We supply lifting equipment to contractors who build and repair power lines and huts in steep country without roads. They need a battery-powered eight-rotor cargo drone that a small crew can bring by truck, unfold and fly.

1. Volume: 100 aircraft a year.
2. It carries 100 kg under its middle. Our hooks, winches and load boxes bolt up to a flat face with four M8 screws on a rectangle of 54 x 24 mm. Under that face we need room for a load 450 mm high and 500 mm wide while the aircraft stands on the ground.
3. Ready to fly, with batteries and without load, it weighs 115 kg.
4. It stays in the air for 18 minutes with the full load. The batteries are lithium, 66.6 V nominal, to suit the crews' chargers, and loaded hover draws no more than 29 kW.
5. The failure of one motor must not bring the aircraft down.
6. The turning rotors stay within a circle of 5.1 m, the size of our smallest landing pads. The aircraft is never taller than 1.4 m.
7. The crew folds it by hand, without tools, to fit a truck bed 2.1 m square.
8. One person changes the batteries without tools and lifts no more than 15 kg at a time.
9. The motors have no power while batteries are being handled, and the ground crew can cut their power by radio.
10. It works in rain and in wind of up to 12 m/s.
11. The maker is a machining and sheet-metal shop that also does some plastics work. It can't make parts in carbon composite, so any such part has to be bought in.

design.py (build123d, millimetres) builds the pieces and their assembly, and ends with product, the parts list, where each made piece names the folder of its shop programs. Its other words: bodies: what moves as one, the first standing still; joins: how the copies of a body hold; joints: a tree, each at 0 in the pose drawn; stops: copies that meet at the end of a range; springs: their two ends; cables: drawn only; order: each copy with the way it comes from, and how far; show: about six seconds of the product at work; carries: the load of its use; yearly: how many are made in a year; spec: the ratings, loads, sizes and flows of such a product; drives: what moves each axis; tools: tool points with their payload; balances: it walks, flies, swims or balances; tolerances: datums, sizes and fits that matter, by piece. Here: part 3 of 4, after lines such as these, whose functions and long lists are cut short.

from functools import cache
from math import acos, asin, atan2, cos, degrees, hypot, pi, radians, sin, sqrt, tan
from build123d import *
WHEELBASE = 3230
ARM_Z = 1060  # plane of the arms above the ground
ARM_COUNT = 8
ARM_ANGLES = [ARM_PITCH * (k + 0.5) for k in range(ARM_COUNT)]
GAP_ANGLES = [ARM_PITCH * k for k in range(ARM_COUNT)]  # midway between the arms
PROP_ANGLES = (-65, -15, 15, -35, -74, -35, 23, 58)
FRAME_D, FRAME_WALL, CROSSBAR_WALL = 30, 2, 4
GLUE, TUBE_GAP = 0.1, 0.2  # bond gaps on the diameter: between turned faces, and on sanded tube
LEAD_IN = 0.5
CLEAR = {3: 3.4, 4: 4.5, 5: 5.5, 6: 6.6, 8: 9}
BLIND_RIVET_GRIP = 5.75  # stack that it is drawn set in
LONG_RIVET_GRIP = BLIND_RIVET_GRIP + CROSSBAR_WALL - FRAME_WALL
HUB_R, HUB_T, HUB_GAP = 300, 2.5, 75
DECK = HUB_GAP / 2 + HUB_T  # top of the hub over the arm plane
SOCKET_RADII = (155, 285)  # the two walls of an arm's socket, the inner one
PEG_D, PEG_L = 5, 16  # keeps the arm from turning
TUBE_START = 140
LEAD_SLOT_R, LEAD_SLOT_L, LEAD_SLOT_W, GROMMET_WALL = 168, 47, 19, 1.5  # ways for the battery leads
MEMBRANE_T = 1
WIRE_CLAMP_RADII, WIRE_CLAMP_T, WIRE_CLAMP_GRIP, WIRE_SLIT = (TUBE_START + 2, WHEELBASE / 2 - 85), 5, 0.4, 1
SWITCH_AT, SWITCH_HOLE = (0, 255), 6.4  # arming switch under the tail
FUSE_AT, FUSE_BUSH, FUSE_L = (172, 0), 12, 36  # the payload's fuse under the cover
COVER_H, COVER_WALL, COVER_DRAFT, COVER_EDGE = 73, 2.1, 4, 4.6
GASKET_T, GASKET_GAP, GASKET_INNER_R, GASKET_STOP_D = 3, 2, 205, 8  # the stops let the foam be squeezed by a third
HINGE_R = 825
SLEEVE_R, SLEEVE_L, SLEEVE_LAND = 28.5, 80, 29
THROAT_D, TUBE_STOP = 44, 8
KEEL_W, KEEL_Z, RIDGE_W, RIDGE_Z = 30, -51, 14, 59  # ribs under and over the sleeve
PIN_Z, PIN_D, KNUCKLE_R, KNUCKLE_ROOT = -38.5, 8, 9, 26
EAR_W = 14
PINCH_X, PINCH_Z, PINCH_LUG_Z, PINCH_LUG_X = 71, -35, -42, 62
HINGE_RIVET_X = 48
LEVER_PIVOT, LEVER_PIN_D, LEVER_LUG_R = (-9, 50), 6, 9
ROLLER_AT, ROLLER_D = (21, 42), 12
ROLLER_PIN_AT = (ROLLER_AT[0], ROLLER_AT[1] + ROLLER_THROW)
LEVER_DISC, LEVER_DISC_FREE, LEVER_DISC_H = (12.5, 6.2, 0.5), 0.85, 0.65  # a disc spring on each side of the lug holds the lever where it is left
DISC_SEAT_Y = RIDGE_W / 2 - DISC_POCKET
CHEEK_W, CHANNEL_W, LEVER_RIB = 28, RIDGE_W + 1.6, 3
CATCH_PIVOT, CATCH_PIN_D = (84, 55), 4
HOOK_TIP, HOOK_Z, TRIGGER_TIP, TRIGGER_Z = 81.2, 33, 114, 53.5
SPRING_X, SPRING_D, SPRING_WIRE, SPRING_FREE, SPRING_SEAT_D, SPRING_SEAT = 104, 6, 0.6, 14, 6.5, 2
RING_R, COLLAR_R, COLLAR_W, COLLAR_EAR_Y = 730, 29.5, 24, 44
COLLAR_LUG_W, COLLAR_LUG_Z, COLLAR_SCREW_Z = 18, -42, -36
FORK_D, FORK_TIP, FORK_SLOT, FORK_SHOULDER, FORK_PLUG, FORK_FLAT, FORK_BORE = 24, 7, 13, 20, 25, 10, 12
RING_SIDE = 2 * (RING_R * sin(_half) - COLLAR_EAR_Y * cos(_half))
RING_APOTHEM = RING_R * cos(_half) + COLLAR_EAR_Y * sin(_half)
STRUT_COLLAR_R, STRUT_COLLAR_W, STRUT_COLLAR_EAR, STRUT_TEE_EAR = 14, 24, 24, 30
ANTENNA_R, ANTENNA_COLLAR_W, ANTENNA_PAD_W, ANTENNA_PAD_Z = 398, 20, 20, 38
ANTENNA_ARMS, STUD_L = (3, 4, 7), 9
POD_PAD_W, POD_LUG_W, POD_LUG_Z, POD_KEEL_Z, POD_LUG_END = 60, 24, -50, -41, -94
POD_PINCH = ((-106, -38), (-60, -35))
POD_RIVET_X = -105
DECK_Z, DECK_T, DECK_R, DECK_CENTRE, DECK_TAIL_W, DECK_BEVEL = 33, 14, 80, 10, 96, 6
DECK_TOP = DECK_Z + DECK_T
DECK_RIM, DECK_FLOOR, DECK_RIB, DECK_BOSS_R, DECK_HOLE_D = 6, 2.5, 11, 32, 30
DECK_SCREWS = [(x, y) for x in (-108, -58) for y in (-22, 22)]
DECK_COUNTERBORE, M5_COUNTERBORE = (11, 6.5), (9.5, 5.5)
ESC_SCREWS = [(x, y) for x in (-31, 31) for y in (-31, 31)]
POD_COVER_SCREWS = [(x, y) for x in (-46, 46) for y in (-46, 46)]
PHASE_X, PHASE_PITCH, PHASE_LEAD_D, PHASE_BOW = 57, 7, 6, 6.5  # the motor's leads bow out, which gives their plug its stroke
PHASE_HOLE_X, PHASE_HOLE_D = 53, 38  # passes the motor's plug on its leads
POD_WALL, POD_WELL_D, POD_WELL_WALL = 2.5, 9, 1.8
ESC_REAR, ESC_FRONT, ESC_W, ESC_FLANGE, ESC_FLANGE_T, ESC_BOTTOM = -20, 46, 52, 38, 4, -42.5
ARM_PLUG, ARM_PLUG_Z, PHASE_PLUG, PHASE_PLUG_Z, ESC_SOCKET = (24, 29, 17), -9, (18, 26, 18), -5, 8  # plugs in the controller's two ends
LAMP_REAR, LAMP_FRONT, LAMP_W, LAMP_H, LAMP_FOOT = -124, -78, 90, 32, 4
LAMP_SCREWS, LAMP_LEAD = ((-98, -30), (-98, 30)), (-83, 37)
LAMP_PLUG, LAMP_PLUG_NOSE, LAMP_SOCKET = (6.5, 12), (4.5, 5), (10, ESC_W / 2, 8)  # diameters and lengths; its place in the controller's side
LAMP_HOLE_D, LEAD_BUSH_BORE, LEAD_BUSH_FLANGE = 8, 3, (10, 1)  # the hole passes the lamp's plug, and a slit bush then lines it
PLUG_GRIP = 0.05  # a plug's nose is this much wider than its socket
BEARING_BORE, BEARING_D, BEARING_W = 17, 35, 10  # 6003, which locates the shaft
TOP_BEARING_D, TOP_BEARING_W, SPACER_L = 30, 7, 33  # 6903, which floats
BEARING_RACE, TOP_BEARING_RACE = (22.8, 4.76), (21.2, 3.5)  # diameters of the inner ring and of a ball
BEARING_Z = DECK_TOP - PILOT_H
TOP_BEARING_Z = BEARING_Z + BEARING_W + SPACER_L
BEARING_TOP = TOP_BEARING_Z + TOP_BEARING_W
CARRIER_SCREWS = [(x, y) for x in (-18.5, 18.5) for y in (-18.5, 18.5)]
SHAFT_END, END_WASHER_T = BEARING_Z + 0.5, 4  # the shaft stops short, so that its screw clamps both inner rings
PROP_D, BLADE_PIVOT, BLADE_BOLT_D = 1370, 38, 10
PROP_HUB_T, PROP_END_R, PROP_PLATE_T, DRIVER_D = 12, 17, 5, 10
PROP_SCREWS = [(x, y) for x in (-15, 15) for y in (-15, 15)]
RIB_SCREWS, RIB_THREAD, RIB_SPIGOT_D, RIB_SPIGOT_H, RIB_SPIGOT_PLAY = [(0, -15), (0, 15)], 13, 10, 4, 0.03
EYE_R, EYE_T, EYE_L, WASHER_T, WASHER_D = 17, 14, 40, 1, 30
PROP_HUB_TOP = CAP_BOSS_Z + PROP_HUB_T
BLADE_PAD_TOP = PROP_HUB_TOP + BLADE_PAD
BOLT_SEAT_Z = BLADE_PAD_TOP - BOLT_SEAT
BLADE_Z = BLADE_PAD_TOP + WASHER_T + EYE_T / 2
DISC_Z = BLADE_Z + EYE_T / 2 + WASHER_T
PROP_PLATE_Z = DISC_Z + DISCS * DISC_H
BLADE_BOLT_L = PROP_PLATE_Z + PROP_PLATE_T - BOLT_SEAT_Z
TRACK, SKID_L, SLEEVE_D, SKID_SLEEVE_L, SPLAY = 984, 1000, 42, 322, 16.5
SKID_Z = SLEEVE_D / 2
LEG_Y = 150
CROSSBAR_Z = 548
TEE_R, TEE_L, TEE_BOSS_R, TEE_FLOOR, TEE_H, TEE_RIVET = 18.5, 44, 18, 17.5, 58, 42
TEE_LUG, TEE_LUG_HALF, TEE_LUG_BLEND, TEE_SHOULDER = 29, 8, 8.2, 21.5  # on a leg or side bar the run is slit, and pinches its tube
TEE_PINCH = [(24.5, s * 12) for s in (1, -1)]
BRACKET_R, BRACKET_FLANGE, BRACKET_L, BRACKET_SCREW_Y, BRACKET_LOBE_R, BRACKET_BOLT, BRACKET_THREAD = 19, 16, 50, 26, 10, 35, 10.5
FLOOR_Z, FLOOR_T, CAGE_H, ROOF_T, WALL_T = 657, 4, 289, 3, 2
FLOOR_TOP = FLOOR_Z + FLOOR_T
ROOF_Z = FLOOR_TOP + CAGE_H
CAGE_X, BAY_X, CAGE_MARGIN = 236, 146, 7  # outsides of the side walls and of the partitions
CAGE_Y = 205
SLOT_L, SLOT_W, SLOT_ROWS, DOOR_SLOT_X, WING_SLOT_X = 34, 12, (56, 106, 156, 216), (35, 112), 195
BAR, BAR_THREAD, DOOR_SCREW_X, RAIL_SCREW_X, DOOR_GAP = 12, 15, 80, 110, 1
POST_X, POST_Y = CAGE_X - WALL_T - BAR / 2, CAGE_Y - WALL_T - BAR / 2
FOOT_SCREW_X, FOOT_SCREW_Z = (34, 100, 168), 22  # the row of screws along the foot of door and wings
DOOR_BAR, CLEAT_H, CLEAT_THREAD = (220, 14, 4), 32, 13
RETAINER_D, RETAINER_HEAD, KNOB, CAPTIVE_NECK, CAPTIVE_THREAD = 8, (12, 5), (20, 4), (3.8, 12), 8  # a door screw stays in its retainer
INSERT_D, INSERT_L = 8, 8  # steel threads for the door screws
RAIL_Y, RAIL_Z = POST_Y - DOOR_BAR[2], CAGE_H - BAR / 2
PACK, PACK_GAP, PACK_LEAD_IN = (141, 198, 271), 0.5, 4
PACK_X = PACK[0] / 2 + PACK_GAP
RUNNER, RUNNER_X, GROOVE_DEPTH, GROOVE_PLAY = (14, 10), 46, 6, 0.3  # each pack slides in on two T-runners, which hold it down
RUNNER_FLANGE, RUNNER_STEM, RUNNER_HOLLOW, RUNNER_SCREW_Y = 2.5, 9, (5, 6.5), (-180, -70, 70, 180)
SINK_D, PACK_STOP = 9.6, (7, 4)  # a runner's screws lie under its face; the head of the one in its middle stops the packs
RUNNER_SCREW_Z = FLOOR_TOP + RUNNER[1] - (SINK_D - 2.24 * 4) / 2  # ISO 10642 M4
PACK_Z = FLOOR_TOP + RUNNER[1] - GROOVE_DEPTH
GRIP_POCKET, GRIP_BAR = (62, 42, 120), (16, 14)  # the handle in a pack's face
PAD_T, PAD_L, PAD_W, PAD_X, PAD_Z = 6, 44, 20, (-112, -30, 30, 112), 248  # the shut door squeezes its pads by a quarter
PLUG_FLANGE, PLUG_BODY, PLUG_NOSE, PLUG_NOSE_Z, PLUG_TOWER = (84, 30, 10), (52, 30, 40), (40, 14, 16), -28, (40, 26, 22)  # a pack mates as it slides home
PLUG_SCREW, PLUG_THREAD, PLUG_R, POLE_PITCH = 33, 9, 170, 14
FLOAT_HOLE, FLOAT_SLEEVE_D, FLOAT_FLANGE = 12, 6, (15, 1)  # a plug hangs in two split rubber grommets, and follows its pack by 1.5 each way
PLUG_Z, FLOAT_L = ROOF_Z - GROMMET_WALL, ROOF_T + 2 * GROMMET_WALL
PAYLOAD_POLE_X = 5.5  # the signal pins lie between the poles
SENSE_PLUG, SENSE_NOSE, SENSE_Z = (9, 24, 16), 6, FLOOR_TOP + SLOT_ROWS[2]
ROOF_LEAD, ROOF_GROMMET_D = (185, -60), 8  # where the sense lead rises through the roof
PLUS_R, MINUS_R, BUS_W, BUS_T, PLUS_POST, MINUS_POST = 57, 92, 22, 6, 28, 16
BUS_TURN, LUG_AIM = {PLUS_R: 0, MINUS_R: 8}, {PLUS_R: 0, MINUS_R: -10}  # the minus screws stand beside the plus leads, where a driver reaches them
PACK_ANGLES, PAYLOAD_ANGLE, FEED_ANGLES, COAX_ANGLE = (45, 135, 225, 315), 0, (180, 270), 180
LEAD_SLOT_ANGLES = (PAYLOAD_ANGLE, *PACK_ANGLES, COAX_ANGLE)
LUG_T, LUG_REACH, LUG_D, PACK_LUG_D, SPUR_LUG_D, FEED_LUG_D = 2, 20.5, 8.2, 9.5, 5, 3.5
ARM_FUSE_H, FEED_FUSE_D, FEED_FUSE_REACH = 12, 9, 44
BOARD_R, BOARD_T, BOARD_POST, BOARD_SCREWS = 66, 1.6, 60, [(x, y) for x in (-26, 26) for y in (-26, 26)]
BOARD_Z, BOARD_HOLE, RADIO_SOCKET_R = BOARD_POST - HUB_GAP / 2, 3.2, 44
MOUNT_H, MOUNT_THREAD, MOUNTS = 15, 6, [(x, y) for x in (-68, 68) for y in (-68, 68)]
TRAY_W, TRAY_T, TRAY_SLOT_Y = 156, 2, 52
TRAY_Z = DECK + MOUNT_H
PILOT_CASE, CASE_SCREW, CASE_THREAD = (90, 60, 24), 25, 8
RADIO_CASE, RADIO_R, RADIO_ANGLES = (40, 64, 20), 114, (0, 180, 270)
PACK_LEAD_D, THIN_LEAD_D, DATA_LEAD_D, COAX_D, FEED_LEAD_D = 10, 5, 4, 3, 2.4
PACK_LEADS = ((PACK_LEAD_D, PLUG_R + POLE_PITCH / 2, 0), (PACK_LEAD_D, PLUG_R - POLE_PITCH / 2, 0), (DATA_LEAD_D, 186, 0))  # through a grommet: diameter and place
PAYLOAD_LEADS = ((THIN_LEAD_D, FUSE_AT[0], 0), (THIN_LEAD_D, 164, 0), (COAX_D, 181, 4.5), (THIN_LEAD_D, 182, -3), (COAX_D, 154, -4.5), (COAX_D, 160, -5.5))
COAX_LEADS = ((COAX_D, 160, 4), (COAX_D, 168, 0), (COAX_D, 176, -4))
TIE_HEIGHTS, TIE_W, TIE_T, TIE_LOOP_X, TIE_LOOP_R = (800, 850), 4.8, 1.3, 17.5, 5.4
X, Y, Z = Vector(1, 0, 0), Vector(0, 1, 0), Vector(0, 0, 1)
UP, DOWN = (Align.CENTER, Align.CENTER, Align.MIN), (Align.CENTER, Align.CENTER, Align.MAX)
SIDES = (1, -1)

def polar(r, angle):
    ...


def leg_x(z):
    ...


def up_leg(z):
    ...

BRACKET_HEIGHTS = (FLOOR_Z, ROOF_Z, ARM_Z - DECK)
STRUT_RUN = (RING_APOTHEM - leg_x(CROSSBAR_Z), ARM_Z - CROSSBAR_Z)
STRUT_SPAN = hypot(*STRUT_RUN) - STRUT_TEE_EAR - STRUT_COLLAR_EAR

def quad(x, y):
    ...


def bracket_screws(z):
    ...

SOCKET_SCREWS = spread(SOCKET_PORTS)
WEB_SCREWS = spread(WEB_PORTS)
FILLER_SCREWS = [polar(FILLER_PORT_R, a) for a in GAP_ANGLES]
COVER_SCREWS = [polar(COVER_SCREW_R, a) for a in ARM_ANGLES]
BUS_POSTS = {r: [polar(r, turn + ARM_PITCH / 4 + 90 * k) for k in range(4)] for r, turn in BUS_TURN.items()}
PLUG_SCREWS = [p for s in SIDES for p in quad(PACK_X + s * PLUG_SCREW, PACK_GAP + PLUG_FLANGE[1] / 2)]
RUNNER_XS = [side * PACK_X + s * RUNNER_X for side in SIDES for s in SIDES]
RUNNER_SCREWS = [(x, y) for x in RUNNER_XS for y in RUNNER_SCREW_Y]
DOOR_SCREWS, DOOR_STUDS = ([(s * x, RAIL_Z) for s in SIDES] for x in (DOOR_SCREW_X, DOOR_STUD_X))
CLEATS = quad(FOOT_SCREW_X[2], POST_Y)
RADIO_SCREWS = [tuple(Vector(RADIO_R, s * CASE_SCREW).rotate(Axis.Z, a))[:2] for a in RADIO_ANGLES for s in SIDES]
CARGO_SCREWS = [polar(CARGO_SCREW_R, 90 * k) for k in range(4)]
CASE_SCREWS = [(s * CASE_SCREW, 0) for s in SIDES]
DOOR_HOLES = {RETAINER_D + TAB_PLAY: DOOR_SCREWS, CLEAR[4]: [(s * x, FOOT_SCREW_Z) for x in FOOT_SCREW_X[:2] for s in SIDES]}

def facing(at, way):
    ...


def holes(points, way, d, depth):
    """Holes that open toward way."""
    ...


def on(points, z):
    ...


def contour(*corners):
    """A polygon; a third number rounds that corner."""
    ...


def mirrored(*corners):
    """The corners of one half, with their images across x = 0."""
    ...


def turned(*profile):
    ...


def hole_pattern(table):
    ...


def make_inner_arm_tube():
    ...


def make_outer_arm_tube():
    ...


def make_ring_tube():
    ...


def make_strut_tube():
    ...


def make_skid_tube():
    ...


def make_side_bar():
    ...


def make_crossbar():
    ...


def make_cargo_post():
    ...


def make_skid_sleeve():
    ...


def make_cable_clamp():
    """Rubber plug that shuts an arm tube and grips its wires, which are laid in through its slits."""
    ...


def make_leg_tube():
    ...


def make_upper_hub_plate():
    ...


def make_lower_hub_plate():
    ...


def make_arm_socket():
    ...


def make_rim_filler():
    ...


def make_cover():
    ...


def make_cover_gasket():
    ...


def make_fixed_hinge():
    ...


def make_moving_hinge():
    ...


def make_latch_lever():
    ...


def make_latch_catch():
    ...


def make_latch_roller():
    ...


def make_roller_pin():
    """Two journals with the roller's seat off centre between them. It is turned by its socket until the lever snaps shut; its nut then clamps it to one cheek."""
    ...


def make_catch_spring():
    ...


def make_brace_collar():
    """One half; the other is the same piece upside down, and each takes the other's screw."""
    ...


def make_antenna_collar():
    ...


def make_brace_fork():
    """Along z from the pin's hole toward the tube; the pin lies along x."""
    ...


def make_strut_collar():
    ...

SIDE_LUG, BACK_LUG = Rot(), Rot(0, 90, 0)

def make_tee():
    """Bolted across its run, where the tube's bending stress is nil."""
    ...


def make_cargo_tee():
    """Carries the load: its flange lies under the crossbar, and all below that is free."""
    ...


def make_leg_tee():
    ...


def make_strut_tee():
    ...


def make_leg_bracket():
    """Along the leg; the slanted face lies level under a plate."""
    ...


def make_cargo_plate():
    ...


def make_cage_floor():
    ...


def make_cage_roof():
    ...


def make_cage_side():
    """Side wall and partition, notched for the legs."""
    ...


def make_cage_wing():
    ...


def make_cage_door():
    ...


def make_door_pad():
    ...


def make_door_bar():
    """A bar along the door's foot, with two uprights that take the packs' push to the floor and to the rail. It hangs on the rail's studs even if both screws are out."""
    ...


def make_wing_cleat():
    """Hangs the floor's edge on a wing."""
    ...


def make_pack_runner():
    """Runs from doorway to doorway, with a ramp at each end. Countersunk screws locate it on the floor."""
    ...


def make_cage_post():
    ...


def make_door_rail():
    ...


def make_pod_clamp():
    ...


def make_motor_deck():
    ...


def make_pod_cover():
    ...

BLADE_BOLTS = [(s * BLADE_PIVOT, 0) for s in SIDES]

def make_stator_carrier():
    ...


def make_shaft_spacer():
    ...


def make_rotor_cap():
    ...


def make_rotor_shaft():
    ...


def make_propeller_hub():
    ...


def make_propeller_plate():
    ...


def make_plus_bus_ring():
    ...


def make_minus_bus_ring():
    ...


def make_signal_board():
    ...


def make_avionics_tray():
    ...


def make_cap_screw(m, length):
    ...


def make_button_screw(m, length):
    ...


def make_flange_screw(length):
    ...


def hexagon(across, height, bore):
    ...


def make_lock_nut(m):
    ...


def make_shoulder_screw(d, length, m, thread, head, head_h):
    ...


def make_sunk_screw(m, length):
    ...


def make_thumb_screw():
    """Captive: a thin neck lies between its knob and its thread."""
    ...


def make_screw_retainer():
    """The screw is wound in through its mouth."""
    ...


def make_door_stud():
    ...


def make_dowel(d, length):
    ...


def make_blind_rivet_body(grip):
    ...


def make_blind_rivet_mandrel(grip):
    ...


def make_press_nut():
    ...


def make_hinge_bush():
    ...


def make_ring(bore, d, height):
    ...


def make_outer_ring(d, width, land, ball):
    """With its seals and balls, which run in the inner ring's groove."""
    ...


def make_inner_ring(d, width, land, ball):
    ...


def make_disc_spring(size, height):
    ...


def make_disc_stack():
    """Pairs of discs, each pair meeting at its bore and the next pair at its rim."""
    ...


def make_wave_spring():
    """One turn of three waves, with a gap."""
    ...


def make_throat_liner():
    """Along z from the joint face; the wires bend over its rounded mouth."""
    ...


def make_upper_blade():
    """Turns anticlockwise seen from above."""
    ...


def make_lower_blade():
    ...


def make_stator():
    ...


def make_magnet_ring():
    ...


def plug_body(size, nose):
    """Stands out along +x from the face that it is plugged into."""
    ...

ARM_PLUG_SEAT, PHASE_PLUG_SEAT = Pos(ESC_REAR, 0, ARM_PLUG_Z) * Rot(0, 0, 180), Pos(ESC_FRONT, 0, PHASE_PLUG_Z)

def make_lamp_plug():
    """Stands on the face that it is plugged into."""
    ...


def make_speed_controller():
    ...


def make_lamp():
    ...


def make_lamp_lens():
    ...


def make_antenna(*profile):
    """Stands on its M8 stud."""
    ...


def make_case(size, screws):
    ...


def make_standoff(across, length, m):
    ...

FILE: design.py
def make_rubber_mount():
    with BuildPart() as mount:
        Cylinder(7.5, MOUNT_H, align=UP)
        holes([(0, 0, MOUNT_H)], Z, 4, MOUNT_THREAD)
        holes([(0, 0, 0)], -Z, 4, MOUNT_THREAD)
    return mount.part


def make_lug(barrel, palm, reach=LUG_REACH):
    with BuildPart() as lug:
        with BuildSketch():
            with Locations((3.5, 0)):
                SlotCenterToCenter(7, palm)
            Circle(3.2, mode=Mode.SUBTRACT)
        extrude(amount=LUG_T)
        with BuildSketch(Plane.YZ.offset(reach)):
            with Locations((0, barrel / 2 + 0.2)):
                Circle(barrel / 2)
        extrude(amount=LUG_REACH - reach - 10)
    return lug.part


def make_arm_fuse():
    """Screws into the bus ring, and takes the lug's screw on top."""
    with BuildPart() as fuse:
        add(hexagon(12, ARM_FUSE_H, 6))
        Cylinder(3, ARM_FUSE_H - 8, align=UP)
        Cylinder(3, BUS_T, align=DOWN)
    return fuse.part


def make_grommet(length, width, panel):
    """Lines a slot of that length and width."""
    with BuildPart() as grommet:
        for grown, height in ((2 * GROMMET_WALL, GROMMET_WALL), (-GLUE, -panel - GROMMET_WALL)):
            with BuildSketch():
                SlotOverall(length + grown, width + grown)
                SlotOverall(length - 2 * GROMMET_WALL, width - 2 * GROMMET_WALL, mode=Mode.SUBTRACT)
            extrude(amount=height)
    return grommet.part


def make_lead_grommet(*leads):
    """Shuts a slot of the hub; its membrane is pierced by each lead, given as (diameter, distance from the hub's centre, offset)."""
    with BuildPart() as grommet:
        add(make_grommet(LEAD_SLOT_L, LEAD_SLOT_W, HUB_T))
        with BuildSketch(Plane.XY.offset(-HUB_T - GROMMET_WALL)):
            SlotOverall(LEAD_SLOT_L - GROMMET_WALL, LEAD_SLOT_W - GROMMET_WALL)
            for d, r, y in leads:
                hole_pattern({d: [(r - LEAD_SLOT_R, y)]})
        extrude(amount=MEMBRANE_T)
    return grommet.part


def make_lead_bush():
    d, t = LEAD_BUSH_FLANGE
    with BuildPart() as bush:
        Cylinder((LAMP_HOLE_D + PLUG_GRIP) / 2, DECK_T, align=UP)
        Cylinder(d / 2, t, align=DOWN)
        holes([(0, 0, DECK_T)], Z, LEAD_BUSH_BORE, DECK_T + t)
        Box(d, WIRE_SLIT, 2 * DECK_T, align=(Align.MIN, Align.CENTER, Align.CENTER), mode=Mode.SUBTRACT)
    return bush.part


def make_round_grommet(hole, bore, panel):
    inner, r, lip = bore / 2, hole / 2, hole / 2 + GROMMET_WALL
    return turned((inner, -GROMMET_WALL), (lip, -GROMMET_WALL), (lip, 0), (r, 0), (r, panel), (lip, panel), (lip, panel + GROMMET_WALL), (inner, panel + GROMMET_WALL))


def make_phase_grommet():
    """Its membrane is slit to the rim, so that it goes round the leads after their plug has passed."""
    x = PHASE_X + PHASE_BOW / 2 - PHASE_HOLE_X
    with BuildPart() as grommet:
        add(make_round_grommet(PHASE_HOLE_D, PHASE_HOLE_D - 4 * GROMMET_WALL, DECK_FLOOR))
        Cylinder(PHASE_HOLE_D / 2 - GROMMET_WALL, MEMBRANE_T, align=UP)
        with BuildSketch():
            with Locations(*[(x, s * PHASE_PITCH) for s in (-1, 0, 1)]):
                Circle(PHASE_LEAD_D / 2)
            with Locations((x, 0)):
                Rectangle(WIRE_SLIT / 2, PHASE_HOLE_D, align=(Align.CENTER, Align.MIN))
                Rectangle(WIRE_SLIT / 2, 2 * PHASE_PITCH)
        extrude(amount=DECK_T, both=True, mode=Mode.SUBTRACT)
    return grommet.part


def make_plug_grommet():
    """One half; the other goes in from the roof's other side."""
    bore, r, lip = FLOAT_SLEEVE_D / 2, (FLOAT_HOLE + PLUG_GRIP) / 2, FLOAT_FLANGE[0] / 2
    return turned((bore, -ROOF_T / 2), (r, -ROOF_T / 2), (r, 0), (lip, 0), (lip, GROMMET_WALL), (bore, GROMMET_WALL))


def make_plug_sleeve():
    (d, t), bore, r = FLOAT_FLANGE, CLEAR[4] / 2, (FLOAT_SLEEVE_D + PLUG_GRIP) / 2
    return turned((bore, 0), (r, 0), (r, FLOAT_L), (d / 2, FLOAT_L), (d / 2, FLOAT_L + t), (bore, FLOAT_L + t))


def make_fuse_holder():
    r, foot = FUSE_BUSH / 2, -HUB_T - FUSE_L
    return turned((0, foot), (r - 1, foot), (r - 1, -16), (r, -15), (r, 0), (9, 0), (9, 3), (7.5, 3), (7, 15), (0, 15))


def make_cable_tie():
    """Drawn closed round a leg and a lead."""
    with BuildPart() as tie:
        with BuildSketch():
            for grown, mode in ((TIE_T, Mode.ADD), (0, Mode.SUBTRACT)):
                big, small = FRAME_D / 2 + grown, TIE_LOOP_R + grown
                lean = degrees(acos((big - small) / TIE_LOOP_X))
                (x0, y0), (x1, y1) = polar(big, lean), polar(small, lean)
                Circle(big, mode=mode)
                add(contour((x0, y0), (TIE_LOOP_X + x1, y1), (TIE_LOOP_X + x1, -y1), (x0, -y0)), mode=mode)
                with Locations((TIE_LOOP_X, 0)):
                    Circle(small, mode=mode)
        extrude(amount=TIE_W / 2, both=True)
        with Locations((0, FRAME_D / 2 + TIE_T / 2, 0)):
            Box(8, 5, 7.9, align=(Align.CENTER, Align.MIN, Align.CENTER))
    return tie.part


def make_switch():
    with BuildPart() as switch:
        add(turned((0, -HUB_T), (3, -HUB_T), (3, 5), (1.4, 5), (1.6, 13.5), (0, 14.7)))
        with Locations((0, 0, -HUB_T)):
            Box(13, 8, 10, align=DOWN)
    return switch.part


INWARD = (Align.CENTER, Align.MAX, Align.CENTER)


def make_battery():
    """Its inner end lies at y = 0, and its face with the handle toward +y."""
    width, depth, height = PACK
    with BuildPart() as pack:
        Box(*PACK, align=(Align.CENTER, Align.MIN, Align.MIN))
        fillet(pack.edges().filter_by(Axis.Z), 8)
        chamfer(pack.edges().filter_by(Axis.X).group_by(Axis.Y)[0], PACK_LEAD_IN / 2)
        with Locations(*[(s * RUNNER_X, depth / 2, GROOVE_DEPTH) for s in SIDES]):
            Box(RUNNER_STEM + 2 * GROOVE_PLAY, depth, GROOVE_DEPTH, align=DOWN, mode=Mode.SUBTRACT)
            Box(RUNNER[0] + 2 * GROOVE_PLAY, depth, RUNNER_FLANGE + GROOVE_PLAY, align=DOWN, mode=Mode.SUBTRACT)
        with BuildSketch():
            with Locations(*[(s * RUNNER_X, 0) for s in SIDES]):
                add(contour(*mirrored((RUNNER[0] / 2 + PACK_LEAD_IN, 0), (RUNNER_STEM / 2, 4 * PACK_LEAD_IN))))  # the grooves' mouths gather the runners
        extrude(amount=GROOVE_DEPTH, mode=Mode.SUBTRACT)
        with Locations(*[(s * RUNNER_X, -PACK_GAP, GROOVE_DEPTH) for s in SIDES]):
            Box(RUNNER_STEM, PACK_STOP[0], PACK_STOP[1] + 1, align=UP, mode=Mode.SUBTRACT)  # meets the stop screw
        with Locations((0, 0, PLUG_Z - PACK_Z)):
            Box(PLUG_BODY[0] + 4, PLUG_BODY[1], PLUG_BODY[2] + 2, align=(Align.CENTER, Align.MIN, Align.MAX), mode=Mode.SUBTRACT)
            with Locations((0, PLUG_BODY[1] + PLUG_NOSE[1], PLUG_NOSE_Z)):
                Box(PLUG_NOSE[0] - PLUG_GRIP, *PLUG_NOSE[1:], align=INWARD, mode=Mode.SUBTRACT)
        with Locations((0, depth, height / 2)):
            Box(*GRIP_POCKET, align=INWARD, mode=Mode.SUBTRACT)
            Box(*GRIP_BAR, GRIP_POCKET[2], align=INWARD)
        with Locations((PACK_X - DOOR_SLOT_X[1], depth, SENSE_Z - PACK_Z)):
            Box(SENSE_PLUG[0] - 2 - PLUG_GRIP, SENSE_NOSE, SENSE_PLUG[2] - 4, align=INWARD, mode=Mode.SUBTRACT)
    return pack.part


def make_battery_plug():
    """Hangs under the roof, back to back with its neighbour; its leads leave the tower above the roof."""
    with BuildPart() as plug:
        for size in (PLUG_FLANGE, PLUG_BODY):
            Box(*size, align=(Align.CENTER, Align.MIN, Align.MAX))
        with Locations((0, PLUG_BODY[1] + PLUG_NOSE[1], PLUG_NOSE_Z)):
            Box(*PLUG_NOSE, align=INWARD)
        chamfer(plug.faces().sort_by(Axis.Y)[-1].edges(), PACK_LEAD_IN)
        Box(*PLUG_TOWER, align=(Align.CENTER, Align.MIN, Align.MIN))
        fillet(plug.edges().filter_by(Axis.Z).group_by(Axis.Z)[-1].group_by(Axis.Y)[-1], 4)
        holes([(s * PLUG_SCREW, PLUG_FLANGE[1] / 2, 0) for s in SIDES], Z, 4, PLUG_THREAD)
    return plug.part


def make_sense_plug():
    with BuildPart() as plug:
        Box(SENSE_PLUG[0] - 2, SENSE_NOSE, SENSE_PLUG[2] - 4, align=(Align.CENTER, Align.MIN, Align.CENTER))
        Box(*SENSE_PLUG, align=INWARD)
    return plug.part


def make_payload_plug():
    with BuildPart() as plug:
        with BuildSketch():
            SlotOverall(22, 12)
        extrude(amount=-38)
        with BuildSketch():
            SlotOverall(19, 9)
        extrude(amount=-52)
        holes([(s * PAYLOAD_POLE_X, 0, -52) for s in SIDES], -Z, 4.5, 12)
        holes([(0, s * 2, -52) for s in SIDES], -Z, 1.5, 8)
    return plug.part


def make_tube_plug():
    bore = (FRAME_D - TUBE_GAP) / 2 - FRAME_WALL
    return turned((bore - 2, -13), (bore, -13), (bore, 0), (FRAME_D / 2, 0), (FRAME_D / 2, 2.5), (FRAME_D / 2 - 1.5, 4), (0, 4), (0, 0), (bore - 2, 0))


# ---------------------------------------------------------------- where everything stands
HUB = Pos(0, 0, ARM_Z)
ARMS = [HUB * Rot(0, 0, a) for a in ARM_ANGLES]
GAPS = [HUB * Rot(0, 0, a) for a in GAP_ANGLES]
HINGES = [arm * Pos(HINGE_R, 0, 0) for arm in ARMS]
UPRIGHT = [k % 2 == 1 for k in range(ARM_COUNT)]  # neighbouring discs overlap, so every second pod hangs upside down, on all eight arms alike
PODS = [arm * Pos(WHEELBASE / 2, 0, 0) * Rot(0 if upright else 180, 0, 0) for arm, upright in zip(ARMS, UPRIGHT)]
ROTOR_TURNS = [(prop - arm) * (1 if upright else -1) for prop, arm, upright in zip(PROP_ANGLES, ARM_ANGLES, UPRIGHT)]
ROTORS = [pod * Rot(0, 0, turn) for pod, turn in zip(PODS, ROTOR_TURNS)]
BLADE_SEATS = [Rot(0, 0, a) * Pos(BLADE_PIVOT, 0, BLADE_Z) for a in (0, 180)]
HALVES = [Rot(0, 0, a) for a in (0, 180)]  # right and left, or front and rear
ALONG_X, ALONG_Y = Rot(0, 90, 0), Rot(-90, 0, 0)
FLANKS = [half * Pos(TRACK / 2, 0, SKID_Z) * Rot(0, -SPLAY, 0) for half in HALVES]
LEGS = [flank * Pos(0, s * LEG_Y, 0) for flank in FLANKS for s in SIDES]
BRACKETS = [leg * Pos(0, 0, up_leg(z)) for leg in LEGS for z in BRACKET_HEIGHTS]
TEES = [*LEGS, Pos(0, 0, CROSSBAR_Z) * Rot(0, 0, 90)]
LEG_TEES = [leg * Pos(0, 0, up_leg(CROSSBAR_Z)) * Rot(90 * s, 0, 0) for leg, s in zip(LEGS, SIDES * 2)]
STRUT_TEES = [half * Pos(leg_x(CROSSBAR_Z), 0, CROSSBAR_Z) * Rot(0, -90, 0) * Rot(0, 0, 180) for half in HALVES]
SKID_ENDS = [flank * facing((0, s * SKID_L / 2, 0), s * Y) for flank in FLANKS for s in SIDES]
STRUT_WAY = Vector(STRUT_RUN[0], 0, STRUT_RUN[1]).normalized()
STRUTS = [half * Location(Plane(Vector(leg_x(CROSSBAR_Z), 0, CROSSBAR_Z) + STRUT_WAY * STRUT_TEE_EAR, x_dir=-Y, z_dir=STRUT_WAY)) for half in HALVES]
STRUT_COLLARS = [half * Location(Plane((RING_APOTHEM, 0, ARM_Z), x_dir=-STRUT_WAY, z_dir=Y)) for half in HALVES]
RINGS = [gap * Location(Plane((RING_APOTHEM, -RING_SIDE / 2, 0), x_dir=Z, z_dir=Y)) for gap in GAPS]
FORKS = [brace * end for braces, span in ((RINGS, RING_SIDE), (STRUTS, STRUT_SPAN)) for brace in braces for end in (Pos(), Pos(0, 0, span) * Rot(180, 0, 0))]
COLLARS = [arm * Pos(RING_R, 0, 0) * Rot(turn, 0, 0) for arm in ARMS for turn in (0, 180)]
ANTENNA_COLLARS = [ARMS[k] * Pos(ANTENNA_R, 0, 0) * Rot(90, 0, 0) for k in ANTENNA_ARMS]
FRONTS = [half * Pos(0, WALL_T - CAGE_Y, FLOOR_TOP) * Rot(90, 0, 0) for half in HALVES]
BUS_Z = {PLUS_R: PLUS_POST + BUS_T - HUB_GAP / 2, MINUS_R: MINUS_POST + BUS_T - HUB_GAP / 2}
LOWER_FACE, INNER_FACE = HUB * Pos(0, 0, -DECK), HUB * Pos(0, 0, -HUB_GAP / 2)
LEAD_SLOTS = [INNER_FACE * Rot(0, 0, a) * Pos(LEAD_SLOT_R, 0, 0) for a in LEAD_SLOT_ANGLES]
PACKS = [half * Pos(s * PACK_X, 0, 0) for half in HALVES for s in SIDES]
SENSE_PLUG_AT, PAYLOAD_PLUG_AT = (DOOR_SLOT_X[1], -PACK_GAP - PACK[1], SENSE_Z), (385, -215, 600)
PAYLOAD_TIE, SENSE_TIE = (LEGS[1] * Pos(0, 0, up_leg(z)) * side for z, side in zip(TIE_HEIGHTS, HALVES))


def each(frames, *places):
    return [frame * place for frame in frames for place in places]


def heads(points, z, way=Z):
    return [facing(p, way) for p in on(points, z)]


def lug_seat(r, angle):
    return HUB * Rot(0, 0, angle + BUS_TURN[r]) * Pos(r, 0, BUS_Z[r]) * Rot(0, 0, LUG_AIM[r])


def lugs(angles, fuse=0):
    """Plus and minus in turn; a fuse may stand under the plus lug."""
    return [lug_seat(r, a) * Pos(0, 0, lift) for a in angles for r, lift in ((PLUS_R, fuse), (MINUS_R, 0))]


def aerial(k, s):
    return ARMS[k] * facing((ANTENNA_R, 0, s * ANTENNA_PAD_Z), s * Z)


def cross_pin(at):
    return facing((at[0], CHEEK_W / 2, at[1]), -Y)


ARM_RIVETS = [[*[hinge * facing((x, s * SLEEVE_R, 0), s * Y) for x in (-HINGE_RIVET_X, HINGE_RIVET_X) for s in SIDES], pod * facing((POD_RIVET_X, SLEEVE_R, 0), Y)]
              for hinge, pod in zip(HINGES, PODS)]
TEE_RIVETS, TEE_LUGS = each(TEES + LEG_TEES + STRUT_TEES, facing((TEE_BOSS_R, 0, TEE_RIVET), X)), each(LEG_TEES, BACK_LUG) + each(STRUT_TEES, SIDE_LUG)
RIVETS, CROSSBAR_RIVETS = [*sum(ARM_RIVETS, []), *TEE_RIVETS[:-2]], TEE_RIVETS[-2:]
ARM_LUGS, PACK_LUGS, PAYLOAD_LUGS, FEED_LUGS = lugs(ARM_ANGLES, ARM_FUSE_H), lugs(PACK_ANGLES), lugs([PAYLOAD_ANGLE]), lugs(FEED_ANGLES)

if __name__ == "__main__":
    upper_hub_plate, lower_hub_plate, arm_socket, rim_filler = make_upper_hub_plate(), make_lower_hub_plate(), make_arm_socket(), make_rim_filler()
    cover, cover_gasket, avionics_tray, signal_board = make_cover(), make_cover_gasket(), make_avionics_tray(), make_signal_board()
    inner_arm_tube, outer_arm_tube, roller_pin = make_inner_arm_tube(), make_outer_arm_tube(), make_roller_pin()
    fixed_hinge, moving_hinge, latch_lever, latch_catch = make_fixed_hinge(), make_moving_hinge(), make_latch_lever(), make_latch_catch()
    latch_roller, catch_spring, brace_collar, antenna_collar = make_latch_roller(), make_catch_spring(), make_brace_collar(), make_antenna_collar()
    ring_tube, strut_tube, brace_fork, strut_collar = make_ring_tube(), make_strut_tube(), make_brace_fork(), make_strut_collar()
    pod_clamp, motor_deck, pod_cover, stator_carrier = make_pod_clamp(), make_motor_deck(), make_pod_cover(), make_stator_carrier()
    shaft_spacer, rotor_cap, rotor_shaft = make_shaft_spacer(), make_rotor_cap(), make_rotor_shaft()
    propeller_hub, propeller_plate = make_propeller_hub(), make_propeller_plate()
    leg_tube, skid_tube, side_bar, crossbar, cargo_post = make_leg_tube(), make_skid_tube(), make_side_bar(), make_crossbar(), make_cargo_post()
    plain_tee, strut_tee, leg_bracket, cargo_plate, skid_sleeve = make_tee(), make_strut_tee(), make_leg_bracket(), make_cargo_plate(), make_skid_sleeve()
    cage_floor, cage_roof, cage_side, cage_wing, cage_door = make_cage_floor(), make_cage_roof(), make_cage_side(), make_cage_wing(), make_cage_door()
    cage_post, door_rail, door_pad, plus_bus_ring, minus_bus_ring = make_cage_post(), make_door_rail(), make_door_pad(), make_plus_bus_ring(), make_minus_bus_ring()
    door_bar, wing_cleat, pack_runner, cable_clamp, leg_tee = make_door_bar(), make_wing_cleat(), make_pack_runner(), make_cable_clamp(), make_leg_tee()
    cargo_tee = make_cargo_tee()

    stator, magnet_ring, speed_controller, lamp, lamp_lens = make_stator(), make_magnet_ring(), make_speed_controller(), make_lamp(), make_lamp_lens()
    upper_blade, lower_blade, arm_plug, phase_plug = make_upper_blade(), make_lower_blade(), plug_body(ARM_PLUG, ESC_SOCKET), plug_body(PHASE_PLUG, ESC_SOCKET)
    outer_ring, inner_ring, wave_spring = make_outer_ring(BEARING_D, BEARING_W, *BEARING_RACE), make_inner_ring(BEARING_D, BEARING_W, *BEARING_RACE), make_wave_spring()
    top_outer_ring, top_inner_ring = make_outer_ring(TOP_BEARING_D, TOP_BEARING_W, *TOP_BEARING_RACE), make_inner_ring(TOP_BEARING_D, TOP_BEARING_W, *TOP_BEARING_RACE)
    end_washer, gasket_stop, disc_spring = make_ring(8.4, 21, END_WASHER_T), make_ring(4.2, GASKET_STOP_D, GASKET_GAP), make_disc_stack()
    blade_washer, spring_seat = make_ring(BLADE_BOLT_D + 0.3, WASHER_D, WASHER_T), make_ring(BLADE_BOLT_D + 0.5, WASHER_D, WASHER_T)
    hinge_pin, blade_bolt = make_shoulder_screw(PIN_D, KEEL_W, 6, 11, 13, 5.5), make_shoulder_screw(BLADE_BOLT_D, BLADE_BOLT_L, 8, 13, 16, 7)
    lever_pin, catch_pin = (make_dowel(d, CHEEK_W) for d in (LEVER_PIN_D, CATCH_PIN_D))
    lever_spring, throat_liner = make_disc_spring(LEVER_DISC, LEVER_DISC_H), make_throat_liner()
    hinge_bush, arm_peg, press_nut, thumb_screw = make_hinge_bush(), make_dowel(PEG_D, PEG_L), make_press_nut(), make_thumb_screw()

    rivet, rivet_mandrel, tube_plug, switch = make_blind_rivet_body(BLIND_RIVET_GRIP), make_blind_rivet_mandrel(BLIND_RIVET_GRIP), make_tube_plug(), make_switch()
    long_rivet, long_mandrel = make_blind_rivet_body(LONG_RIVET_GRIP), make_blind_rivet_mandrel(LONG_RIVET_GRIP)
    battery, battery_plug, payload_plug, arm_fuse = make_battery(), make_battery_plug(), make_payload_plug(), make_arm_fuse()
    arm_lug, battery_lug, spur_lug = make_lug(LUG_D, 12), make_lug(PACK_LUG_D, 14), make_lug(SPUR_LUG_D, 10)
    feed_fuse, feed_lug = make_lug(FEED_FUSE_D, 10, FEED_FUSE_REACH), make_lug(FEED_LUG_D, 10)
    plus_post, minus_post, board_post = make_standoff(10, PLUS_POST, 4), make_standoff(10, MINUS_POST, 4), make_standoff(5.5, BOARD_POST, 3)
    rubber_mount, flight_controller = make_rubber_mount(), make_case(PILOT_CASE, CASE_SCREWS)
    radio = make_case(RADIO_CASE, [p[::-1] for p in CASE_SCREWS])
    helix = make_antenna((8, 0), (8, 14), (12, 18), (11.5, 74), (9, 77))
    whip = make_antenna((7, 0), (7, 22), (4.5, 28), (4, 130), (1.5, 273))
    stub = make_antenna((7, 0), (7, 14), (5, 18), (4, 46))
    puck = make_antenna((9, 0), (9, 14), (5, 18), (5, 88), (12, 94), (37, 96), (37, 104), (26, 110))
    lead_grommet, phase_grommet, lead_bush = make_lead_grommet(*PACK_LEADS), make_phase_grommet(), make_lead_bush()
    lamp_plug, plug_grommet, plug_sleeve, runner_screw = make_lamp_plug(), make_plug_grommet(), make_plug_sleeve(), make_sunk_screw(4, 16)
    screw_retainer, door_stud, rail_insert = make_screw_retainer(), make_door_stud(), make_ring(5, INSERT_D, INSERT_L)
    cap, button, nut = make_cap_screw, make_button_screw, make_lock_nut

    assembly = Compound(children=[
        LOWER_FACE * lower_hub_plate,  # Lower hub plate-1
        HUB * Pos(0, 0, HUB_GAP / 2) * upper_hub_plate,  # Upper hub plate-1
        *[p * arm_socket for p in ARMS],  # Arm socket
        *[p * arm_peg for p in each(ARMS, Pos(SOCKET_RADII[0], 0, -HUB_GAP / 2))],  # Arm peg
        *[p * make_flange_screw(12) for p in each([HUB], *heads(SOCKET_SCREWS, -DECK, -Z), *heads(SOCKET_SCREWS, DECK))],  # Socket screw
        *[p * button(5, 12) for p in each([HUB], *heads(WEB_SCREWS, DECK))],  # Web screw
        *[p * rim_filler for p in each(GAPS, Pos(0, 0, -HUB_GAP / 2))],  # Rim filler
        *[p * button(5, 12) for p in each([HUB], *heads(FILLER_SCREWS, -DECK, -Z), *heads(FILLER_SCREWS, DECK))],  # Filler screw
        HUB * Pos(0, 0, DECK) * cover_gasket,  # Cover gasket-1
        *[p * gasket_stop for p in each([HUB], *heads(COVER_SCREWS, DECK))],  # Gasket stop
        HUB * Pos(0, 0, DECK + GASKET_GAP) * cover,  # Cover-1
        *[p * press_nut for p in each([HUB], *heads(COVER_SCREWS, HUB_GAP / 2, -Z))],  # Cover nut
        *[p * button(4, 12) for p in each([HUB], *heads(COVER_SCREWS, DECK + GASKET_GAP + COVER_WALL))],  # Cover screw

        *[p * inner_arm_tube for p in each(ARMS, Pos(TUBE_START, 0, 0) * ALONG_X)],  # Inner arm tube
        *[p * outer_arm_tube for p in each(HINGES, Pos(TUBE_STOP, 0, 0) * ALONG_X)],  # Outer arm tube
        *[p * ALONG_X * cable_clamp for arm, pod in zip(ARMS, PODS) for p in (arm * Pos(WIRE_CLAMP_RADII[0], 0, 0), pod * Pos(WIRE_CLAMP_RADII[1] - WHEELBASE / 2, 0, 0))],  # Cable clamp
        *[p * fixed_hinge for p in HINGES],  # Fixed hinge
        *[p * moving_hinge for p in HINGES],  # Moving hinge
        *[p * throat_liner for p in each(HINGES, *[facing((0, 0, 0), s * X) for s in (-1, 1)])],  # Throat liner
        *[p * cap(5, 30) for p in each(HINGES, *[facing((s * PINCH_X, KEEL_W / 2, PINCH_Z), Y) for s in (-1, 1)])],  # Hinge pinch screw
        *[p * hinge_bush for p in each(HINGES, *[facing((0, s * EAR_W / 2, PIN_Z), s * Y) for s in SIDES])],  # Hinge bush
        *[p * hinge_pin for p in each(HINGES, facing((0, -KEEL_W / 2, PIN_Z), Y))],  # Hinge pin
        *[p * nut(6) for p in each(HINGES, facing((0, -KEEL_W / 2, PIN_Z), -Y))],  # Hinge nut
        *[p * latch_lever for p in HINGES],  # Latch lever
        *[p * latch_catch for p in HINGES],  # Latch catch
        *[p * latch_roller for p in each(HINGES, facing((ROLLER_AT[0], 0, ROLLER_AT[1]), Y))],  # Latch roller
        *[p * lever_pin for p in each(HINGES, cross_pin(LEVER_PIVOT))],  # Lever pin
        *[p * lever_spring for p in each(HINGES, *[facing((LEVER_PIVOT[0], s * DISC_SEAT_Y, LEVER_PIVOT[1]), s * Y) for s in SIDES])],  # Lever spring
        *[p * roller_pin for p in each(HINGES, Location(Plane((ROLLER_PIN_AT[0], 0, ROLLER_PIN_AT[1]), x_dir=-Z, z_dir=Y)))],  # Roller pin
        *[p * nut(5) for p in each(HINGES, facing((ROLLER_PIN_AT[0], -CHEEK_W / 2, ROLLER_PIN_AT[1]), -Y))],  # Roller nut
        *[p * catch_pin for p in each(HINGES, cross_pin(CATCH_PIVOT))],  # Catch pin
        *[p * catch_spring for p in each(HINGES, Pos(SPRING_X, 0, TRIGGER_Z - SPRING_SEAT))],  # Catch spring

        *[p * brace_collar for p in COLLARS],  # Brace collar
        *[p * antenna_collar for p in ANTENNA_COLLARS],  # Antenna collar
        *[p * cap(4, 18) for p in each(COLLARS + ANTENNA_COLLARS, facing((0, COLLAR_LUG_W / 2, COLLAR_SCREW_Z), Y))],  # Collar screw
        *[p * ring_tube for p in each(RINGS, Pos(0, 0, FORK_SHOULDER))],  # Ring tube
        *[p * strut_tube for p in each(STRUTS, Pos(0, 0, FORK_SHOULDER))],  # Strut tube
        *[p * brace_fork for p in FORKS],  # Brace fork
        *[p * button(5, 20) for p in each(FORKS, facing((FORK_FLAT, 0, 0), X))],  # Fork screw
        *[p * strut_collar for p in STRUT_COLLARS],  # Strut collar

        *[p * pod_clamp for p in PODS],  # Pod clamp
        *[p * cap(5, 25) for p in each(PODS, *[facing((x, POD_LUG_W / 2, z), Y) for x, z in POD_PINCH])],  # Pod pinch screw
        *[p * motor_deck for p in PODS],  # Motor deck
        *[p * cap(6, 16) for p in each(PODS, *heads(DECK_SCREWS, DECK_TOP - DECK_COUNTERBORE[1]))],  # Deck screw
        *[p * stator_carrier for p in PODS],  # Stator carrier
        *[p * cap(5, 20) for p in each(PODS, *heads(CARRIER_SCREWS, DECK_Z + M5_COUNTERBORE[1], -Z))],  # Carrier screw
        *[p * stator for p in PODS],  # Stator
        *[p * outer_ring for p in each(PODS, Pos(0, 0, BEARING_Z))],  # Bearing outer ring
        *[p * inner_ring for p in each(PODS, Pos(0, 0, BEARING_Z))],  # Bearing inner ring
        *[p * top_outer_ring for p in each(PODS, Pos(0, 0, TOP_BEARING_Z))],  # Top bearing outer ring
        *[p * top_inner_ring for p in each(PODS, Pos(0, 0, TOP_BEARING_Z))],  # Top bearing inner ring
        *[p * wave_spring for p in each(PODS, Pos(0, 0, BEARING_TOP))],  # Wave spring
        *[p * speed_controller for p in PODS],  # Speed controller
        *[p * arm_plug for p in each(PODS, ARM_PLUG_SEAT)],  # Arm plug
        *[p * phase_plug for p in each(PODS, PHASE_PLUG_SEAT)],  # Phase plug
        *[p * phase_grommet for p in each(PODS, Pos(PHASE_HOLE_X, 0, DECK_TOP - DECK_FLOOR))],  # Phase grommet
        *[p * lamp_plug for p in each(PODS, facing(LAMP_SOCKET, Y))],  # Lamp plug
        *[p * lead_bush for p in each(PODS, Pos(*LAMP_LEAD, DECK_Z))],  # Lamp lead bush
        *[p * cap(4, 10) for p in each(PODS, *heads(ESC_SCREWS, DECK_Z - ESC_FLANGE_T, -Z))],  # Controller screw
        *[p * pod_cover for p in PODS],  # Pod cover
        *[p * cap(4, 10) for p in each(PODS, *heads(POD_COVER_SCREWS, DECK_Z - POD_WALL, -Z))],  # Pod cover screw
        *[p * lamp for p in PODS],  # Lamp
        *[p * lamp_lens for p in PODS],  # Lamp lens
        *[p * cap(3, 10) for p in each(PODS, *heads(LAMP_SCREWS, DECK_TOP + LAMP_FOOT))],  # Lamp screw

        *[p * magnet_ring for p in ROTORS],  # Magnet ring
        *[p * rotor_cap for p in ROTORS],  # Rotor cap
        *[p * rotor_shaft for p in ROTORS],  # Rotor shaft
        *[p * shaft_spacer for p in each(ROTORS, Pos(0, 0, BEARING_Z + BEARING_W))],  # Shaft spacer
        *[p * end_washer for p in each(ROTORS, Pos(0, 0, BEARING_Z - END_WASHER_T))],  # Shaft washer
        *[p * button(8, 16) for p in each(ROTORS, facing((0, 0, BEARING_Z - END_WASHER_T), -Z))],  # Shaft screw
        *[p * propeller_hub for p in ROTORS],  # Propeller hub
        *[p * cap(5, 16) for p in each(ROTORS, *heads(PROP_SCREWS, PROP_HUB_TOP - M5_COUNTERBORE[1]))],  # Propeller screw
        *[p * blade_washer for p in each(ROTORS, *heads(BLADE_BOLTS, BLADE_PAD_TOP))],  # Blade washer
        *[p * upper_blade for p in each(ROTORS[1::2], *BLADE_SEATS)],  # Upper blade
        *[p * Rot(180, 0, 0) * lower_blade for p in each(ROTORS[::2], *BLADE_SEATS)],  # Lower blade
        *[p * spring_seat for p in each(ROTORS, *heads(BLADE_BOLTS, DISC_Z - WASHER_T))],  # Steel washer
        *[p * disc_spring for p in each(ROTORS, *heads(BLADE_BOLTS, DISC_Z))],  # Disc spring
        *[p * propeller_plate for p in each(ROTORS, Pos(0, 0, PROP_PLATE_Z))],  # Propeller plate
        *[p * button(5, 16) for p in each(ROTORS, *heads(RIB_SCREWS, PROP_PLATE_Z + PROP_PLATE_T))],  # Rib screw
        *[p * blade_bolt for p in each(ROTORS, *heads(BLADE_BOLTS, BOLT_SEAT_Z))],  # Blade bolt

        *[p * leg_tube for p in each(LEGS, Pos(0, 0, TEE_FLOOR))],  # Leg tube
        *[p * leg_bracket for p in BRACKETS],  # Leg bracket
        *[p * cap(5, 45) for p in each(BRACKETS, facing((0, TEE_BOSS_R, -BRACKET_BOLT), Y))],  # Leg bolt
        *[p * nut(5) for p in each(BRACKETS, facing((0, -TEE_BOSS_R, -BRACKET_BOLT), -Y))],  # Leg nut
        *[p * button(5, 12) for z, t in zip(BRACKET_HEIGHTS, (FLOOR_T, ROOF_T, HUB_T)) for p in heads(bracket_screws(z), z + t)],  # Bracket screw
        *[p * skid_tube for p in each(FLANKS, Pos(0, -SKID_L / 2, 0) * ALONG_Y)],  # Skid tube
        *[p * skid_sleeve for p in each(SKID_ENDS, Pos(0, 0, -SKID_SLEEVE_L))],  # Skid sleeve
        *[p * tube_plug for p in SKID_ENDS],  # Skid plug
        *[p * side_bar for p in each(FLANKS, Pos(0, TEE_FLOOR - LEG_Y, up_leg(CROSSBAR_Z)) * ALONG_Y)],  # Side bar
        Pos(TEE_FLOOR - leg_x(CROSSBAR_Z), 0, CROSSBAR_Z) * ALONG_X * crossbar,  # Crossbar-1
        TEES[-1] * Pos(0, 0, TEE_FLOOR) * cargo_post,  # Cargo post-1
        *[p * plain_tee for p in LEGS],  # Tee
        TEES[-1] * cargo_tee,  # Cargo tee-1
        *[p * button(5, 45) for p in each(TEES, facing((TEE_R, 0, 0), X))],  # Tee bolt
        *[p * nut(5) for p in each(TEES, facing((-TEE_R, 0, 0), -X))],  # Tee nut
        *[p * leg_tee for p in LEG_TEES],  # Leg tee
        *[p * strut_tee for p in STRUT_TEES],  # Strut tee
        *[p * cap(4, 16) for p in each(TEE_LUGS, *heads(TEE_PINCH, -TEE_LUG_HALF, -Z))],  # Tee screw
        *[p * rivet for p in RIVETS],  # Rivet
        *[p * rivet_mandrel for p in RIVETS],  # Rivet mandrel
        *[p * long_rivet for p in CROSSBAR_RIVETS],  # Long rivet
        *[p * long_mandrel for p in CROSSBAR_RIVETS],  # Long rivet mandrel
        Pos(0, 0, FLOOR_Z) * cargo_plate,  # Cargo plate-1
        *[p * button(5, 16) for p in heads(CARGO_SCREWS, FLOOR_TOP)],  # Cargo plate screw

        Pos(0, 0, FLOOR_Z) * cage_floor,  # Cage floor-1
        Pos(0, 0, ROOF_Z) * cage_roof,  # Cage roof-1
        *[p * cage_side for p in each(HALVES, *[Pos(x - WALL_T, 0, FLOOR_TOP) * Rot(90, 90, 0) for x in (BAY_X, CAGE_X)])],  # Cage side
        *[p * cage_wing for p in each(FRONTS, Pos(), Pos(0, 0, WALL_T) * Rot(0, 180, 0))],  # Cage wing
        *[p * cage_door for p in FRONTS],  # Cage door
        *[p * door_pad for p in each(FRONTS, *[Pos(x, PAD_Z, -PAD_T) for x in PAD_X])],  # Door pad
        *[p * door_bar for p in each(FRONTS, Pos(0, 0, -DOOR_BAR[2]))],  # Door bar
        *[p * button(4, 5) for p in each(FRONTS, *heads(DOOR_HOLES[CLEAR[4]], WALL_T))],  # Door bar screw
        *[Pos(p) * wing_cleat for p in on(CLEATS, FLOOR_TOP)],  # Wing cleat
        *[p * button(4, 10) for x, y in CLEATS for p in [facing((x, y / POST_Y * CAGE_Y, FLOOR_TOP + FOOT_SCREW_Z), y * Y)]],  # Wing screw
        *[p * button(5, 16) for p in heads(CLEATS, FLOOR_Z, -Z)],  # Cleat screw
        *[p * screw_retainer for p in each(FRONTS, *heads(DOOR_SCREWS, WALL_T))],  # Screw retainer
        *[p * thumb_screw for p in each(FRONTS, *heads(DOOR_SCREWS, WALL_T + RETAINER_HEAD[1]))],  # Door screw
        *[p * rail_insert for p in each(FRONTS, *heads(DOOR_SCREWS, -DOOR_BAR[2] - LEAD_IN - INSERT_L))],  # Rail insert
        *[p * door_stud for p in each(FRONTS, *heads(DOOR_STUDS, -DOOR_BAR[2]))],  # Door stud
        *[Pos(p) * cage_post for p in on(quad(POST_X, POST_Y), FLOOR_TOP)],  # Cage post
        *[p * button(5, 16) for p in heads(quad(POST_X, POST_Y), FLOOR_Z, -Z) + heads(quad(POST_X, POST_Y), ROOF_Z + ROOF_T)],  # Post screw
        *[p * door_rail for p in each(HALVES, Pos(0, -RAIL_Y, FLOOR_TOP + RAIL_Z))],  # Door rail
        *[p * button(5, 12) for p in heads(quad(RAIL_SCREW_X, RAIL_Y), ROOF_Z + ROOF_T)],  # Rail screw
        *[Pos(x, 0, FLOOR_TOP) * Rot(0, 0, 90) * pack_runner for x in RUNNER_XS],  # Pack runner
        *[p * runner_screw for p in heads(RUNNER_SCREWS, RUNNER_SCREW_Z)],  # Runner screw
        *[Pos(x, 0, FLOOR_TOP + RUNNER[1]) * cap(4, 6) for x in RUNNER_XS],  # Pack stop
        *[p * battery for p in each(PACKS, Pos(0, PACK_GAP, PACK_Z))],  # Battery
        *[p * battery_plug for p in each(PACKS, Pos(0, PACK_GAP, PLUG_Z))],  # Battery plug
        *[p * plug_grommet for p in heads(PLUG_SCREWS, ROOF_Z + ROOF_T) + heads(PLUG_SCREWS, ROOF_Z, -Z)],  # Plug grommet
        *[p * plug_sleeve for p in heads(PLUG_SCREWS, PLUG_Z)],  # Plug sleeve
        *[p * button(4, 14) for p in heads(PLUG_SCREWS, PLUG_Z + FLOAT_L + FLOAT_FLANGE[1])],  # Plug screw
        Pos(SENSE_PLUG_AT) * make_sense_plug(),  # Sense plug-1
        FRONTS[0] * Pos(WING_SLOT_X, SLOT_ROWS[2], WALL_T) * Rot(0, 0, 90) * make_grommet(SLOT_L, SLOT_W, WALL_T),  # Slot grommet-1
        Pos(*ROOF_LEAD, ROOF_Z) * make_round_grommet(ROOF_GROMMET_D, THIN_LEAD_D, ROOF_T),  # Roof grommet-1
        Pos(PAYLOAD_PLUG_AT) * payload_plug,  # Payload plug-1
        *[p * make_cable_tie() for p in (PAYLOAD_TIE, SENSE_TIE)],  # Cable tie
        HUB * Pos(*FUSE_AT, DECK) * make_fuse_holder(),  # Fuse holder-1
        HUB * facing((*FUSE_AT, HUB_GAP / 2), -Z) * hexagon(18, 6, FUSE_BUSH),  # Fuse holder nut-1

        *[p * plus_post for p in each([INNER_FACE], *heads(BUS_POSTS[PLUS_R], 0))],  # Plus insulator
        *[p * minus_post for p in each([INNER_FACE], *heads(BUS_POSTS[MINUS_R], 0))],  # Minus insulator
        INNER_FACE * Pos(0, 0, PLUS_POST) * plus_bus_ring,  # Plus bus ring-1
        INNER_FACE * Pos(0, 0, MINUS_POST) * minus_bus_ring,  # Minus bus ring-1
        *[p * button(4, 10) for p in each([HUB], *heads(sum(BUS_POSTS.values(), []), -DECK, -Z), *[h for r, z in BUS_Z.items() for h in heads(BUS_POSTS[r], z)])],  # Insulator screw
        *[lug_seat(PLUS_R, a) * arm_fuse for a in ARM_ANGLES],  # Arm fuse
        *[p * arm_lug for p in ARM_LUGS],  # Arm lug
        *[p * battery_lug for p in PACK_LUGS],  # Battery lug
        *[p * spur_lug for p in PAYLOAD_LUGS],  # Spur lug
        *[p * feed_fuse for p in FEED_LUGS[::2]],  # Feed fuse
        *[p * feed_lug for p in FEED_LUGS[1::2]],  # Feed lug
        *[p * make_flange_screw(8) for p in each(ARM_LUGS + PACK_LUGS + PAYLOAD_LUGS + FEED_LUGS, Pos(0, 0, LUG_T))],  # Lug screw
        *[p * board_post for p in each([INNER_FACE], *heads(BOARD_SCREWS, 0))],  # Board standoff
        HUB * Pos(0, 0, BOARD_Z) * signal_board,  # Signal board-1
        *[p * button(3, 10) for p in each([HUB], *heads(BOARD_SCREWS, -DECK, -Z), *heads(BOARD_SCREWS, BOARD_Z + BOARD_T))],  # Board screw
        LOWER_FACE * facing((*SWITCH_AT, 0), -Z) * switch,  # Arming switch-1
        LOWER_FACE * facing((*SWITCH_AT, 0), -Z) * hexagon(10, 3.2, 6),  # Switch nut-1

        LEAD_SLOTS[0] * make_lead_grommet(*PAYLOAD_LEADS),  # Payload grommet-1
        *[p * lead_grommet for p in LEAD_SLOTS[1:-1]],  # Lead grommet
        LEAD_SLOTS[-1] * make_lead_grommet(*COAX_LEADS),  # Antenna grommet-1
        *[p * rubber_mount for p in each([HUB], *heads(MOUNTS, DECK))],  # Rubber mount
        *[p * button(4, 8) for p in each([HUB], *heads(MOUNTS, HUB_GAP / 2, -Z))],  # Mount screw
        HUB * Pos(0, 0, TRAY_Z) * avionics_tray,  # Avionics tray-1
        *[p * button(4, 6) for p in each([HUB], *heads(MOUNTS, TRAY_Z + TRAY_T))],  # Tray screw
        HUB * Pos(0, 0, TRAY_Z + TRAY_T) * flight_controller,  # Flight controller-1
        HUB * Rot(0, 0, RADIO_ANGLES[0]) * Pos(RADIO_R, 0, DECK) * radio,  # Video radio-1
        HUB * Rot(0, 0, RADIO_ANGLES[1]) * Pos(RADIO_R, 0, DECK) * radio,  # Control receiver-1
        HUB * Rot(0, 0, RADIO_ANGLES[2]) * Pos(RADIO_R, 0, DECK) * radio,  # RTK receiver-1
        *[p * button(3, 8) for p in each([HUB], *heads(CASE_SCREWS, TRAY_Z, -Z), *heads(RADIO_SCREWS, HUB_GAP / 2, -Z))],  # Case screw
        *[aerial(k, 1) * helix for k in ANTENNA_ARMS[1:]],  # RTK antenna
        aerial(ANTENNA_ARMS[0], 1) * puck,  # GNSS compass-1
        aerial(ANTENNA_ARMS[1], -1) * stub,  # Control antenna-1
        aerial(ANTENNA_ARMS[2], -1) * whip,  # Video antenna-1
    ])


# ---------------------------------------------------------------- the product
LAMINATE, AL, AL_HARD = "phenolic laminate", "aluminium 6061-T6", "aluminium 7075-T6"
CARBON, ANODISED = "#2b2c2f paint", "black anodised"
